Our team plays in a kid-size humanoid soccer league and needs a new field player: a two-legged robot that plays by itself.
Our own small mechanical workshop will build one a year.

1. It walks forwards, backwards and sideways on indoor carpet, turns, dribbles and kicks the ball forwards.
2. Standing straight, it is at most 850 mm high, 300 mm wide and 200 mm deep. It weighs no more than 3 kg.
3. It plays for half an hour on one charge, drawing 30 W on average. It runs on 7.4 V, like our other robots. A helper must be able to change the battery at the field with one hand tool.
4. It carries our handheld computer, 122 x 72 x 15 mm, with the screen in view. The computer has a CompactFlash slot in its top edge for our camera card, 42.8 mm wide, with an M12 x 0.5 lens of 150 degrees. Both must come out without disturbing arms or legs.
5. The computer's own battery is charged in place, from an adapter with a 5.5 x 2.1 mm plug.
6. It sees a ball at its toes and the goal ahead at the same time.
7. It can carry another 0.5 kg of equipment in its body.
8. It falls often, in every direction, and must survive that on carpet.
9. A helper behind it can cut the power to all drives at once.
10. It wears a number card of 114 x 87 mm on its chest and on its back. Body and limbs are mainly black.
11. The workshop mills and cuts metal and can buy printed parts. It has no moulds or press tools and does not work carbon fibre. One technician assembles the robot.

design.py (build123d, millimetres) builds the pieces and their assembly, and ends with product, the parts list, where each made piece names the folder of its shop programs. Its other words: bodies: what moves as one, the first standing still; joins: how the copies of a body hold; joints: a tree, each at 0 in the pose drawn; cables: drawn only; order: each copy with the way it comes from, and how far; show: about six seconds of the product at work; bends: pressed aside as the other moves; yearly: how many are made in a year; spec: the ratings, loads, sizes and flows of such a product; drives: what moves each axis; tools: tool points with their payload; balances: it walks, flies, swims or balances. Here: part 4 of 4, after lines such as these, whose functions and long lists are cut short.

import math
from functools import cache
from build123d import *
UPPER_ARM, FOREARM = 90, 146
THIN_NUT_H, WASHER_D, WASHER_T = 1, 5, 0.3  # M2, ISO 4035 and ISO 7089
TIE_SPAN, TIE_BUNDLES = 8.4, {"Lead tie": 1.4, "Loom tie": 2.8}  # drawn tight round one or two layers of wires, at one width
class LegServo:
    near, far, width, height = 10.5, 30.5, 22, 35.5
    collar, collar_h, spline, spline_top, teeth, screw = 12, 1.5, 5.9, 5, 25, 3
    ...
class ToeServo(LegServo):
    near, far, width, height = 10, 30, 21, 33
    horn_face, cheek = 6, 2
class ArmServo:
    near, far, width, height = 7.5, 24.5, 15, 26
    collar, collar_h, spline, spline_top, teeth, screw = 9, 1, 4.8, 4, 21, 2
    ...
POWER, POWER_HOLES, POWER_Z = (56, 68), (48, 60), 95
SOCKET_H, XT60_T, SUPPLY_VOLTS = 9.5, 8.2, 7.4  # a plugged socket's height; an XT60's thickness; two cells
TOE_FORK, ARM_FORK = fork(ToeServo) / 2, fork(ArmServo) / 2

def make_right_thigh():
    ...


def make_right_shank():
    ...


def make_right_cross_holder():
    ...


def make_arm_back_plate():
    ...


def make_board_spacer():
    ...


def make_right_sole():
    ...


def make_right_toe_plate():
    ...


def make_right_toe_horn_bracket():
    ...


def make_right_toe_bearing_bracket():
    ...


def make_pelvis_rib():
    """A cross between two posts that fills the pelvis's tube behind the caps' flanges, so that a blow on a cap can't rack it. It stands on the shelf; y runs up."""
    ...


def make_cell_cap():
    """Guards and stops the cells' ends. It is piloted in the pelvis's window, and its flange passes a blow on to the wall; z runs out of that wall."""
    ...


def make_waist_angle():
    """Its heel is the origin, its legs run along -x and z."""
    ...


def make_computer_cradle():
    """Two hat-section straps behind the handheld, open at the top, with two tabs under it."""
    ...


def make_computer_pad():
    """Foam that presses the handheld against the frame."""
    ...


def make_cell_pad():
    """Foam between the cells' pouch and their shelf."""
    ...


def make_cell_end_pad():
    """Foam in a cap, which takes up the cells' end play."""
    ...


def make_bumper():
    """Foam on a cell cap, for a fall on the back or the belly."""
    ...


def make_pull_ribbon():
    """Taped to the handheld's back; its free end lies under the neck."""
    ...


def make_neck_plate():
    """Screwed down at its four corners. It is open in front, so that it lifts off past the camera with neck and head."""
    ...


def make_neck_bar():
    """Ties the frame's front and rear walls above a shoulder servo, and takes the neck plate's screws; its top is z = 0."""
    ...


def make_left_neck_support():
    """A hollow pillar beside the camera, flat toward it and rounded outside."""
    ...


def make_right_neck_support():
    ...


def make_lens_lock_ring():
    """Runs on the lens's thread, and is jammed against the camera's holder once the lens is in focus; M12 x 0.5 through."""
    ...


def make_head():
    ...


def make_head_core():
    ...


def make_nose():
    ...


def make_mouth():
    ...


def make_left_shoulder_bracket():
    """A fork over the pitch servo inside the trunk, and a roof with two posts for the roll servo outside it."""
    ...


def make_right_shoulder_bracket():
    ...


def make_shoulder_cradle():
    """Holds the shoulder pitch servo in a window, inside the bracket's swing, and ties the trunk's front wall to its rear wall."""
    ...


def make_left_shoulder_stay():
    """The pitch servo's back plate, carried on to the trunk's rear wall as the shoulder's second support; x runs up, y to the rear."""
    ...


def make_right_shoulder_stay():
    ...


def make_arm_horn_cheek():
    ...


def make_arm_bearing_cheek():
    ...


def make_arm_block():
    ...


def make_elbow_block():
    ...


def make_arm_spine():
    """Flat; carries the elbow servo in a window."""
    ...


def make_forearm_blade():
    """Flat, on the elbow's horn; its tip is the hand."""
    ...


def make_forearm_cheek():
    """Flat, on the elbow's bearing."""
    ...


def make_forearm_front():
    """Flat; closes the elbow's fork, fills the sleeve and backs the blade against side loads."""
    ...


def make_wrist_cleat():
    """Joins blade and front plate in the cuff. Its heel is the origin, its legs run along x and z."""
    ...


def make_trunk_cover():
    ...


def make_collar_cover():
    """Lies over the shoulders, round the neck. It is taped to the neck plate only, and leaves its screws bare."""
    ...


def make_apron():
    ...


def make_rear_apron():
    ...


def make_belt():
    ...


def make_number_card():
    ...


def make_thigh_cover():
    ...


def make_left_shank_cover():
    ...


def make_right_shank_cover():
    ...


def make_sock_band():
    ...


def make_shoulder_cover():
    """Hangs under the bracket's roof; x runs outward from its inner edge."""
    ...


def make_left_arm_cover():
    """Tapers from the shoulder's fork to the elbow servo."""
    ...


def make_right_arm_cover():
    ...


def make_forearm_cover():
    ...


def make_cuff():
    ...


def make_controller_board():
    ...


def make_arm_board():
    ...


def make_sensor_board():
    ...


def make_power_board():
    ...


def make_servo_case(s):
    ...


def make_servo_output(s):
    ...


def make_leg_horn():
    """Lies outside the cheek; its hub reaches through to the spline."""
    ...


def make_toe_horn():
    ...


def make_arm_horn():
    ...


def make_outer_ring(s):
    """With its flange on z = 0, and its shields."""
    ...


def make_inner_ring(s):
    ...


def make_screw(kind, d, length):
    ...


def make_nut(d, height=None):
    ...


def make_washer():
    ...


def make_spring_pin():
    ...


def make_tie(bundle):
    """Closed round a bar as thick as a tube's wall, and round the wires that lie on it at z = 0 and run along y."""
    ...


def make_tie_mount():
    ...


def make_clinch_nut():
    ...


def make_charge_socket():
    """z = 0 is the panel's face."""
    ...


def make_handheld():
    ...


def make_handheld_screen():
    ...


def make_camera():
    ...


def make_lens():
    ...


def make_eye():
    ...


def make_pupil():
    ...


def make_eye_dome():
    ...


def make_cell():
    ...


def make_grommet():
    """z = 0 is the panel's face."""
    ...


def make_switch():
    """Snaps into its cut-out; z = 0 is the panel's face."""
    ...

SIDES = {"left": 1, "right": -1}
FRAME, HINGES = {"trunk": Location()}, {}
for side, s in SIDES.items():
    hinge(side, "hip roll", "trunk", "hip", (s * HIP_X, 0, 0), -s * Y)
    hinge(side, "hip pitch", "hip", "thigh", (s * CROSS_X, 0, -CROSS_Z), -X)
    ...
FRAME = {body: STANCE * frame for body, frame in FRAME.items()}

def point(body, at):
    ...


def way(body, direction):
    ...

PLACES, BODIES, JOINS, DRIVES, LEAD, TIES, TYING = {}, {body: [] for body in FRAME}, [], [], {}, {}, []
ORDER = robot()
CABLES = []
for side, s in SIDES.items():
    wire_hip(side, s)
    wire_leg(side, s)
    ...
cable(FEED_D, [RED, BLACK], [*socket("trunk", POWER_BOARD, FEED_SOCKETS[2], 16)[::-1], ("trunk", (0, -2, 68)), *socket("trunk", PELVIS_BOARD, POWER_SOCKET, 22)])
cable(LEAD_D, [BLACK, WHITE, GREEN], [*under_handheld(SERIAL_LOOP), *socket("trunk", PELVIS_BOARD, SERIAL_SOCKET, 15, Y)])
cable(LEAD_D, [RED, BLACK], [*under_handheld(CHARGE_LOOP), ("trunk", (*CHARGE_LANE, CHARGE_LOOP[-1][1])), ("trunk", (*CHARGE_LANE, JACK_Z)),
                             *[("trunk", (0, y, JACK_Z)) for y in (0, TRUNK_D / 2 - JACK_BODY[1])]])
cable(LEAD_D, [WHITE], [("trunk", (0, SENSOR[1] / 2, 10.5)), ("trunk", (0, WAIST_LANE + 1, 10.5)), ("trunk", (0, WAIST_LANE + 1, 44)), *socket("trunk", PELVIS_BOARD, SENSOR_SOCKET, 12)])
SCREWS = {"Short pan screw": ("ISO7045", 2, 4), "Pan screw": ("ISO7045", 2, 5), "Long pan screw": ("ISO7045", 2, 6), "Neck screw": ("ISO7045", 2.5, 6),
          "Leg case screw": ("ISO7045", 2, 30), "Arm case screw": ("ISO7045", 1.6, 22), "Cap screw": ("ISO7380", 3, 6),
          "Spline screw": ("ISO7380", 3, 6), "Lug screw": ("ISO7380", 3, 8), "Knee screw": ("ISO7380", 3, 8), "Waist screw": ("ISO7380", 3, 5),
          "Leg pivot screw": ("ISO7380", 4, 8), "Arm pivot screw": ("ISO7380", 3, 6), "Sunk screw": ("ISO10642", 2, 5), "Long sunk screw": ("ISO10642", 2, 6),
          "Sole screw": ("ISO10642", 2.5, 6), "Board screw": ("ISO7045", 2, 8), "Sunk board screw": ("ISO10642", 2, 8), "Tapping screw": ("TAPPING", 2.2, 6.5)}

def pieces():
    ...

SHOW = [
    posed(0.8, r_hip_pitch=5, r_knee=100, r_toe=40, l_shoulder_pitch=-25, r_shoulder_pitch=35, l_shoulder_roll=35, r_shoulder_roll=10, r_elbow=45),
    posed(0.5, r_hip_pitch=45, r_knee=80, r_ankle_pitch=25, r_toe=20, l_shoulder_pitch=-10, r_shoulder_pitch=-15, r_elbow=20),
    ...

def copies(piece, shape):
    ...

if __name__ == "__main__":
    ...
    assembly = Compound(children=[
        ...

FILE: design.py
        *copies("Controller board", make_controller_board()),  # Controller board
        *copies("Board spacer", make_board_spacer()),  # Board spacer
        *copies("Thigh cover", make_thigh_cover()),  # Thigh cover
        *copies("Left shank cover", make_left_shank_cover()),  # Left shank cover
        *copies("Sock band", make_sock_band()),  # Sock band
        *copies("Right toe horn bracket", make_right_toe_horn_bracket()),  # Right toe horn bracket
        *copies("Right toe bearing bracket", make_right_toe_bearing_bracket()),  # Right toe bearing bracket
        *copies("Right toe plate", make_right_toe_plate()),  # Right toe plate
        *copies("Right sole", make_right_sole()),  # Right sole
        *copies("Right cross holder", make_right_cross_holder()),  # Right cross holder
        *copies("Right shank", make_right_shank()),  # Right shank
        *copies("Right thigh", make_right_thigh()),  # Right thigh
        *copies("Right shank cover", make_right_shank_cover()),  # Right shank cover
        *copies("Left shoulder bracket", make_left_shoulder_bracket()),  # Left shoulder bracket
        *copies("Shoulder cradle", make_shoulder_cradle()),  # Shoulder cradle
        *copies("Left shoulder stay", make_left_shoulder_stay()),  # Left shoulder stay
        *copies("Arm back plate", make_arm_back_plate()),  # Arm back plate
        *copies("Forearm cheek", make_forearm_cheek()),  # Forearm cheek
        *copies("Forearm blade", make_forearm_blade()),  # Forearm blade
        *copies("Forearm front", make_forearm_front()),  # Forearm front
        *copies("Wrist cleat", make_wrist_cleat()),  # Wrist cleat
        *copies("Arm spine", make_arm_spine()),  # Arm spine
        *copies("Arm block", make_arm_block()),  # Arm block
        *copies("Elbow block", make_elbow_block()),  # Elbow block
        *copies("Arm horn cheek", make_arm_horn_cheek()),  # Arm horn cheek
        *copies("Arm bearing cheek", make_arm_bearing_cheek()),  # Arm bearing cheek
        *copies("Shoulder cover", make_shoulder_cover()),  # Shoulder cover
        *copies("Left arm cover", make_left_arm_cover()),  # Left arm cover
        *copies("Forearm cover", make_forearm_cover()),  # Forearm cover
        *copies("Cuff", make_cuff()),  # Cuff
        *copies("Right shoulder bracket", make_right_shoulder_bracket()),  # Right shoulder bracket
        *copies("Right shoulder stay", make_right_shoulder_stay()),  # Right shoulder stay
        *copies("Right arm cover", make_right_arm_cover()),  # Right arm cover
        *copies("Sensor board", make_sensor_board()),  # Sensor board
        *copies("Pelvis rib", make_pelvis_rib()),  # Pelvis rib
        *copies("Arm board", make_arm_board()),  # Arm board
        *copies("Waist angle", make_waist_angle()),  # Waist angle
        *copies("Computer cradle", make_computer_cradle()),  # Computer cradle
        *copies("Computer pad", make_computer_pad()),  # Computer pad
        *copies("Power board", make_power_board()),  # Power board
        *copies("Pull ribbon", make_pull_ribbon()),  # Pull ribbon
        *copies("Neck bar", make_neck_bar()),  # Neck bar
        *copies("Neck plate", make_neck_plate()),  # Neck plate
        *copies("Left neck support", make_left_neck_support()),  # Left neck support
        *copies("Right neck support", make_right_neck_support()),  # Right neck support
        *copies("Lens lock ring", make_lens_lock_ring()),  # Lens lock ring
        *copies("Head core", make_head_core()),  # Head core
        *copies("Head", make_head()),  # Head
        *copies("Nose", make_nose()),  # Nose
        *copies("Mouth", make_mouth()),  # Mouth
        *copies("Collar cover", make_collar_cover()),  # Collar cover
        *copies("Cell pad", make_cell_pad()),  # Cell pad
        *copies("Cell cap", make_cell_cap()),  # Cell cap
        *copies("Cell end pad", make_cell_end_pad()),  # Cell end pad
        *copies("Bumper", make_bumper()),  # Bumper
        *copies("Trunk cover", make_trunk_cover()),  # Trunk cover
        *copies("Apron", make_apron()),  # Apron
        *copies("Rear apron", make_rear_apron()),  # Rear apron
        *copies("Number card", make_number_card()),  # Number card
        *copies("Belt", make_belt()),  # Belt
        *copies("Leg servo case", make_servo_case(LegServo)),  # Leg servo case
        *copies("Leg servo output", make_servo_output(LegServo)),  # Leg servo output
        *copies("Leg bearing outer ring", make_outer_ring(LegServo)),  # Leg bearing outer ring
        *copies("Leg bearing inner ring", make_inner_ring(LegServo)),  # Leg bearing inner ring
        *copies("Leg horn", make_leg_horn()),  # Leg horn
        *copies("Toe servo case", make_servo_case(ToeServo)),  # Toe servo case
        *copies("Toe servo output", make_servo_output(ToeServo)),  # Toe servo output
        *copies("Toe horn", make_toe_horn()),  # Toe horn
        *copies("Arm servo case", make_servo_case(ArmServo)),  # Arm servo case
        *copies("Arm servo output", make_servo_output(ArmServo)),  # Arm servo output
        *copies("Arm bearing outer ring", make_outer_ring(ArmServo)),  # Arm bearing outer ring
        *copies("Arm bearing inner ring", make_inner_ring(ArmServo)),  # Arm bearing inner ring
        *copies("Arm horn", make_arm_horn()),  # Arm horn
        *copies("Power switch", make_switch()),  # Power switch
        *copies("Charge socket", make_charge_socket()),  # Charge socket
        *copies("Socket nut", make_nut(8)),  # Socket nut
        *copies("Grommet", make_grommet()),  # Grommet
        *copies("Tie mount", make_tie_mount()),  # Tie mount
        *copies("Lead tie", make_tie(TIE_BUNDLES["Lead tie"])),  # Lead tie
        *copies("Loom tie", make_tie(TIE_BUNDLES["Loom tie"])),  # Loom tie
        *copies("Spring pin", make_spring_pin()),  # Spring pin
        *copies("Washer", make_washer()),  # Washer
        *copies("Thin nut", make_nut(2, THIN_NUT_H)),  # Thin nut
        *copies("Handheld", make_handheld()),  # Handheld
        *copies("Handheld screen", make_handheld_screen()),  # Handheld screen
        *copies("Camera", make_camera()),  # Camera
        *copies("Wide lens", make_lens()),  # Wide lens
        *copies("Eye", make_eye()),  # Eye
        *copies("Pupil", make_pupil()),  # Pupil
        *copies("Eye dome", make_eye_dome()),  # Eye dome
        *copies("Cell", make_cell()),  # Cell
        *copies("Leg case screw", make_screw(*SCREWS["Leg case screw"])),  # Leg case screw
        *copies("Lug screw", make_screw(*SCREWS["Lug screw"])),  # Lug screw
        *copies("Spline screw", make_screw(*SCREWS["Spline screw"])),  # Spline screw
        *copies("Pan screw", make_screw(*SCREWS["Pan screw"])),  # Pan screw
        *copies("Leg pivot screw", make_screw(*SCREWS["Leg pivot screw"])),  # Leg pivot screw
        *copies("Sunk screw", make_screw(*SCREWS["Sunk screw"])),  # Sunk screw
        *copies("Sole screw", make_screw(*SCREWS["Sole screw"])),  # Sole screw
        *copies("M2.5 nut", make_nut(2.5)),  # M2.5 nut
        *copies("Clinch nut", make_clinch_nut()),  # Clinch nut
        *copies("Cap screw", make_screw(*SCREWS["Cap screw"])),  # Cap screw
        *copies("Neck screw", make_screw(*SCREWS["Neck screw"])),  # Neck screw
        *copies("Short pan screw", make_screw(*SCREWS["Short pan screw"])),  # Short pan screw
        *copies("Long pan screw", make_screw(*SCREWS["Long pan screw"])),  # Long pan screw
        *copies("Knee screw", make_screw(*SCREWS["Knee screw"])),  # Knee screw
        *copies("Sunk board screw", make_screw(*SCREWS["Sunk board screw"])),  # Sunk board screw
        *copies("M2 nut", make_nut(2)),  # M2 nut
        *copies("Arm case screw", make_screw(*SCREWS["Arm case screw"])),  # Arm case screw
        *copies("Arm pivot screw", make_screw(*SCREWS["Arm pivot screw"])),  # Arm pivot screw
        *copies("Long sunk screw", make_screw(*SCREWS["Long sunk screw"])),  # Long sunk screw
        *copies("Board screw", make_screw(*SCREWS["Board screw"])),  # Board screw
        *copies("Waist screw", make_screw(*SCREWS["Waist screw"])),  # Waist screw
        *copies("Tapping screw", make_screw(*SCREWS["Tapping screw"])),  # Tapping screw
    ])

product = {
    "name": "Kid-size soccer humanoid",
    "yearly": 1,
    "balances": True,
    "pieces": pieces(),
    "bodies": BODIES,
    "joins": JOINS,
    "joints": [{"name": name, "type": "hinge", "on": h["on"], "moves": h["moves"], "at": list(FRAME[h["moves"]].position), "axis": list(way(h["moves"], h["axis"])), "range": h["range"]}
               for name, h in HINGES.items()],
    "bends": [[apron, copy] for apron in ("Apron-1", "Rear apron-1") for side in SIDES for copy in BODIES[f"{side} thigh"] if any(word in copy.lower() for word in ("thigh", "board", "m2 nut"))],
    "drives": DRIVES,
    "tools": [{"on": "Trunk frame-1", "at": list(point("trunk", (0, 0, POWER_Z))), "payload_kg": 0.5},
              *[{"on": f"Forearm blade-{k}", "at": list(point(f"{side} forearm", (s * ARM_FORK, 0, -FOREARM))), "payload_kg": 0.05}  # estimate; the arms only swing
                for k, (side, s) in enumerate(SIDES.items(), 1)]],
    "cables": CABLES,
    "order": ORDER,
    "show": SHOW,
    "spec": {"grams": 2250, "volts": SUPPLY_VOLTS, "watts": 30, "run_hours": 0.5,
             "loads": [{"joint": drive["joint"], "newton_metres": drive["peak"]} for drive in DRIVES]},
}
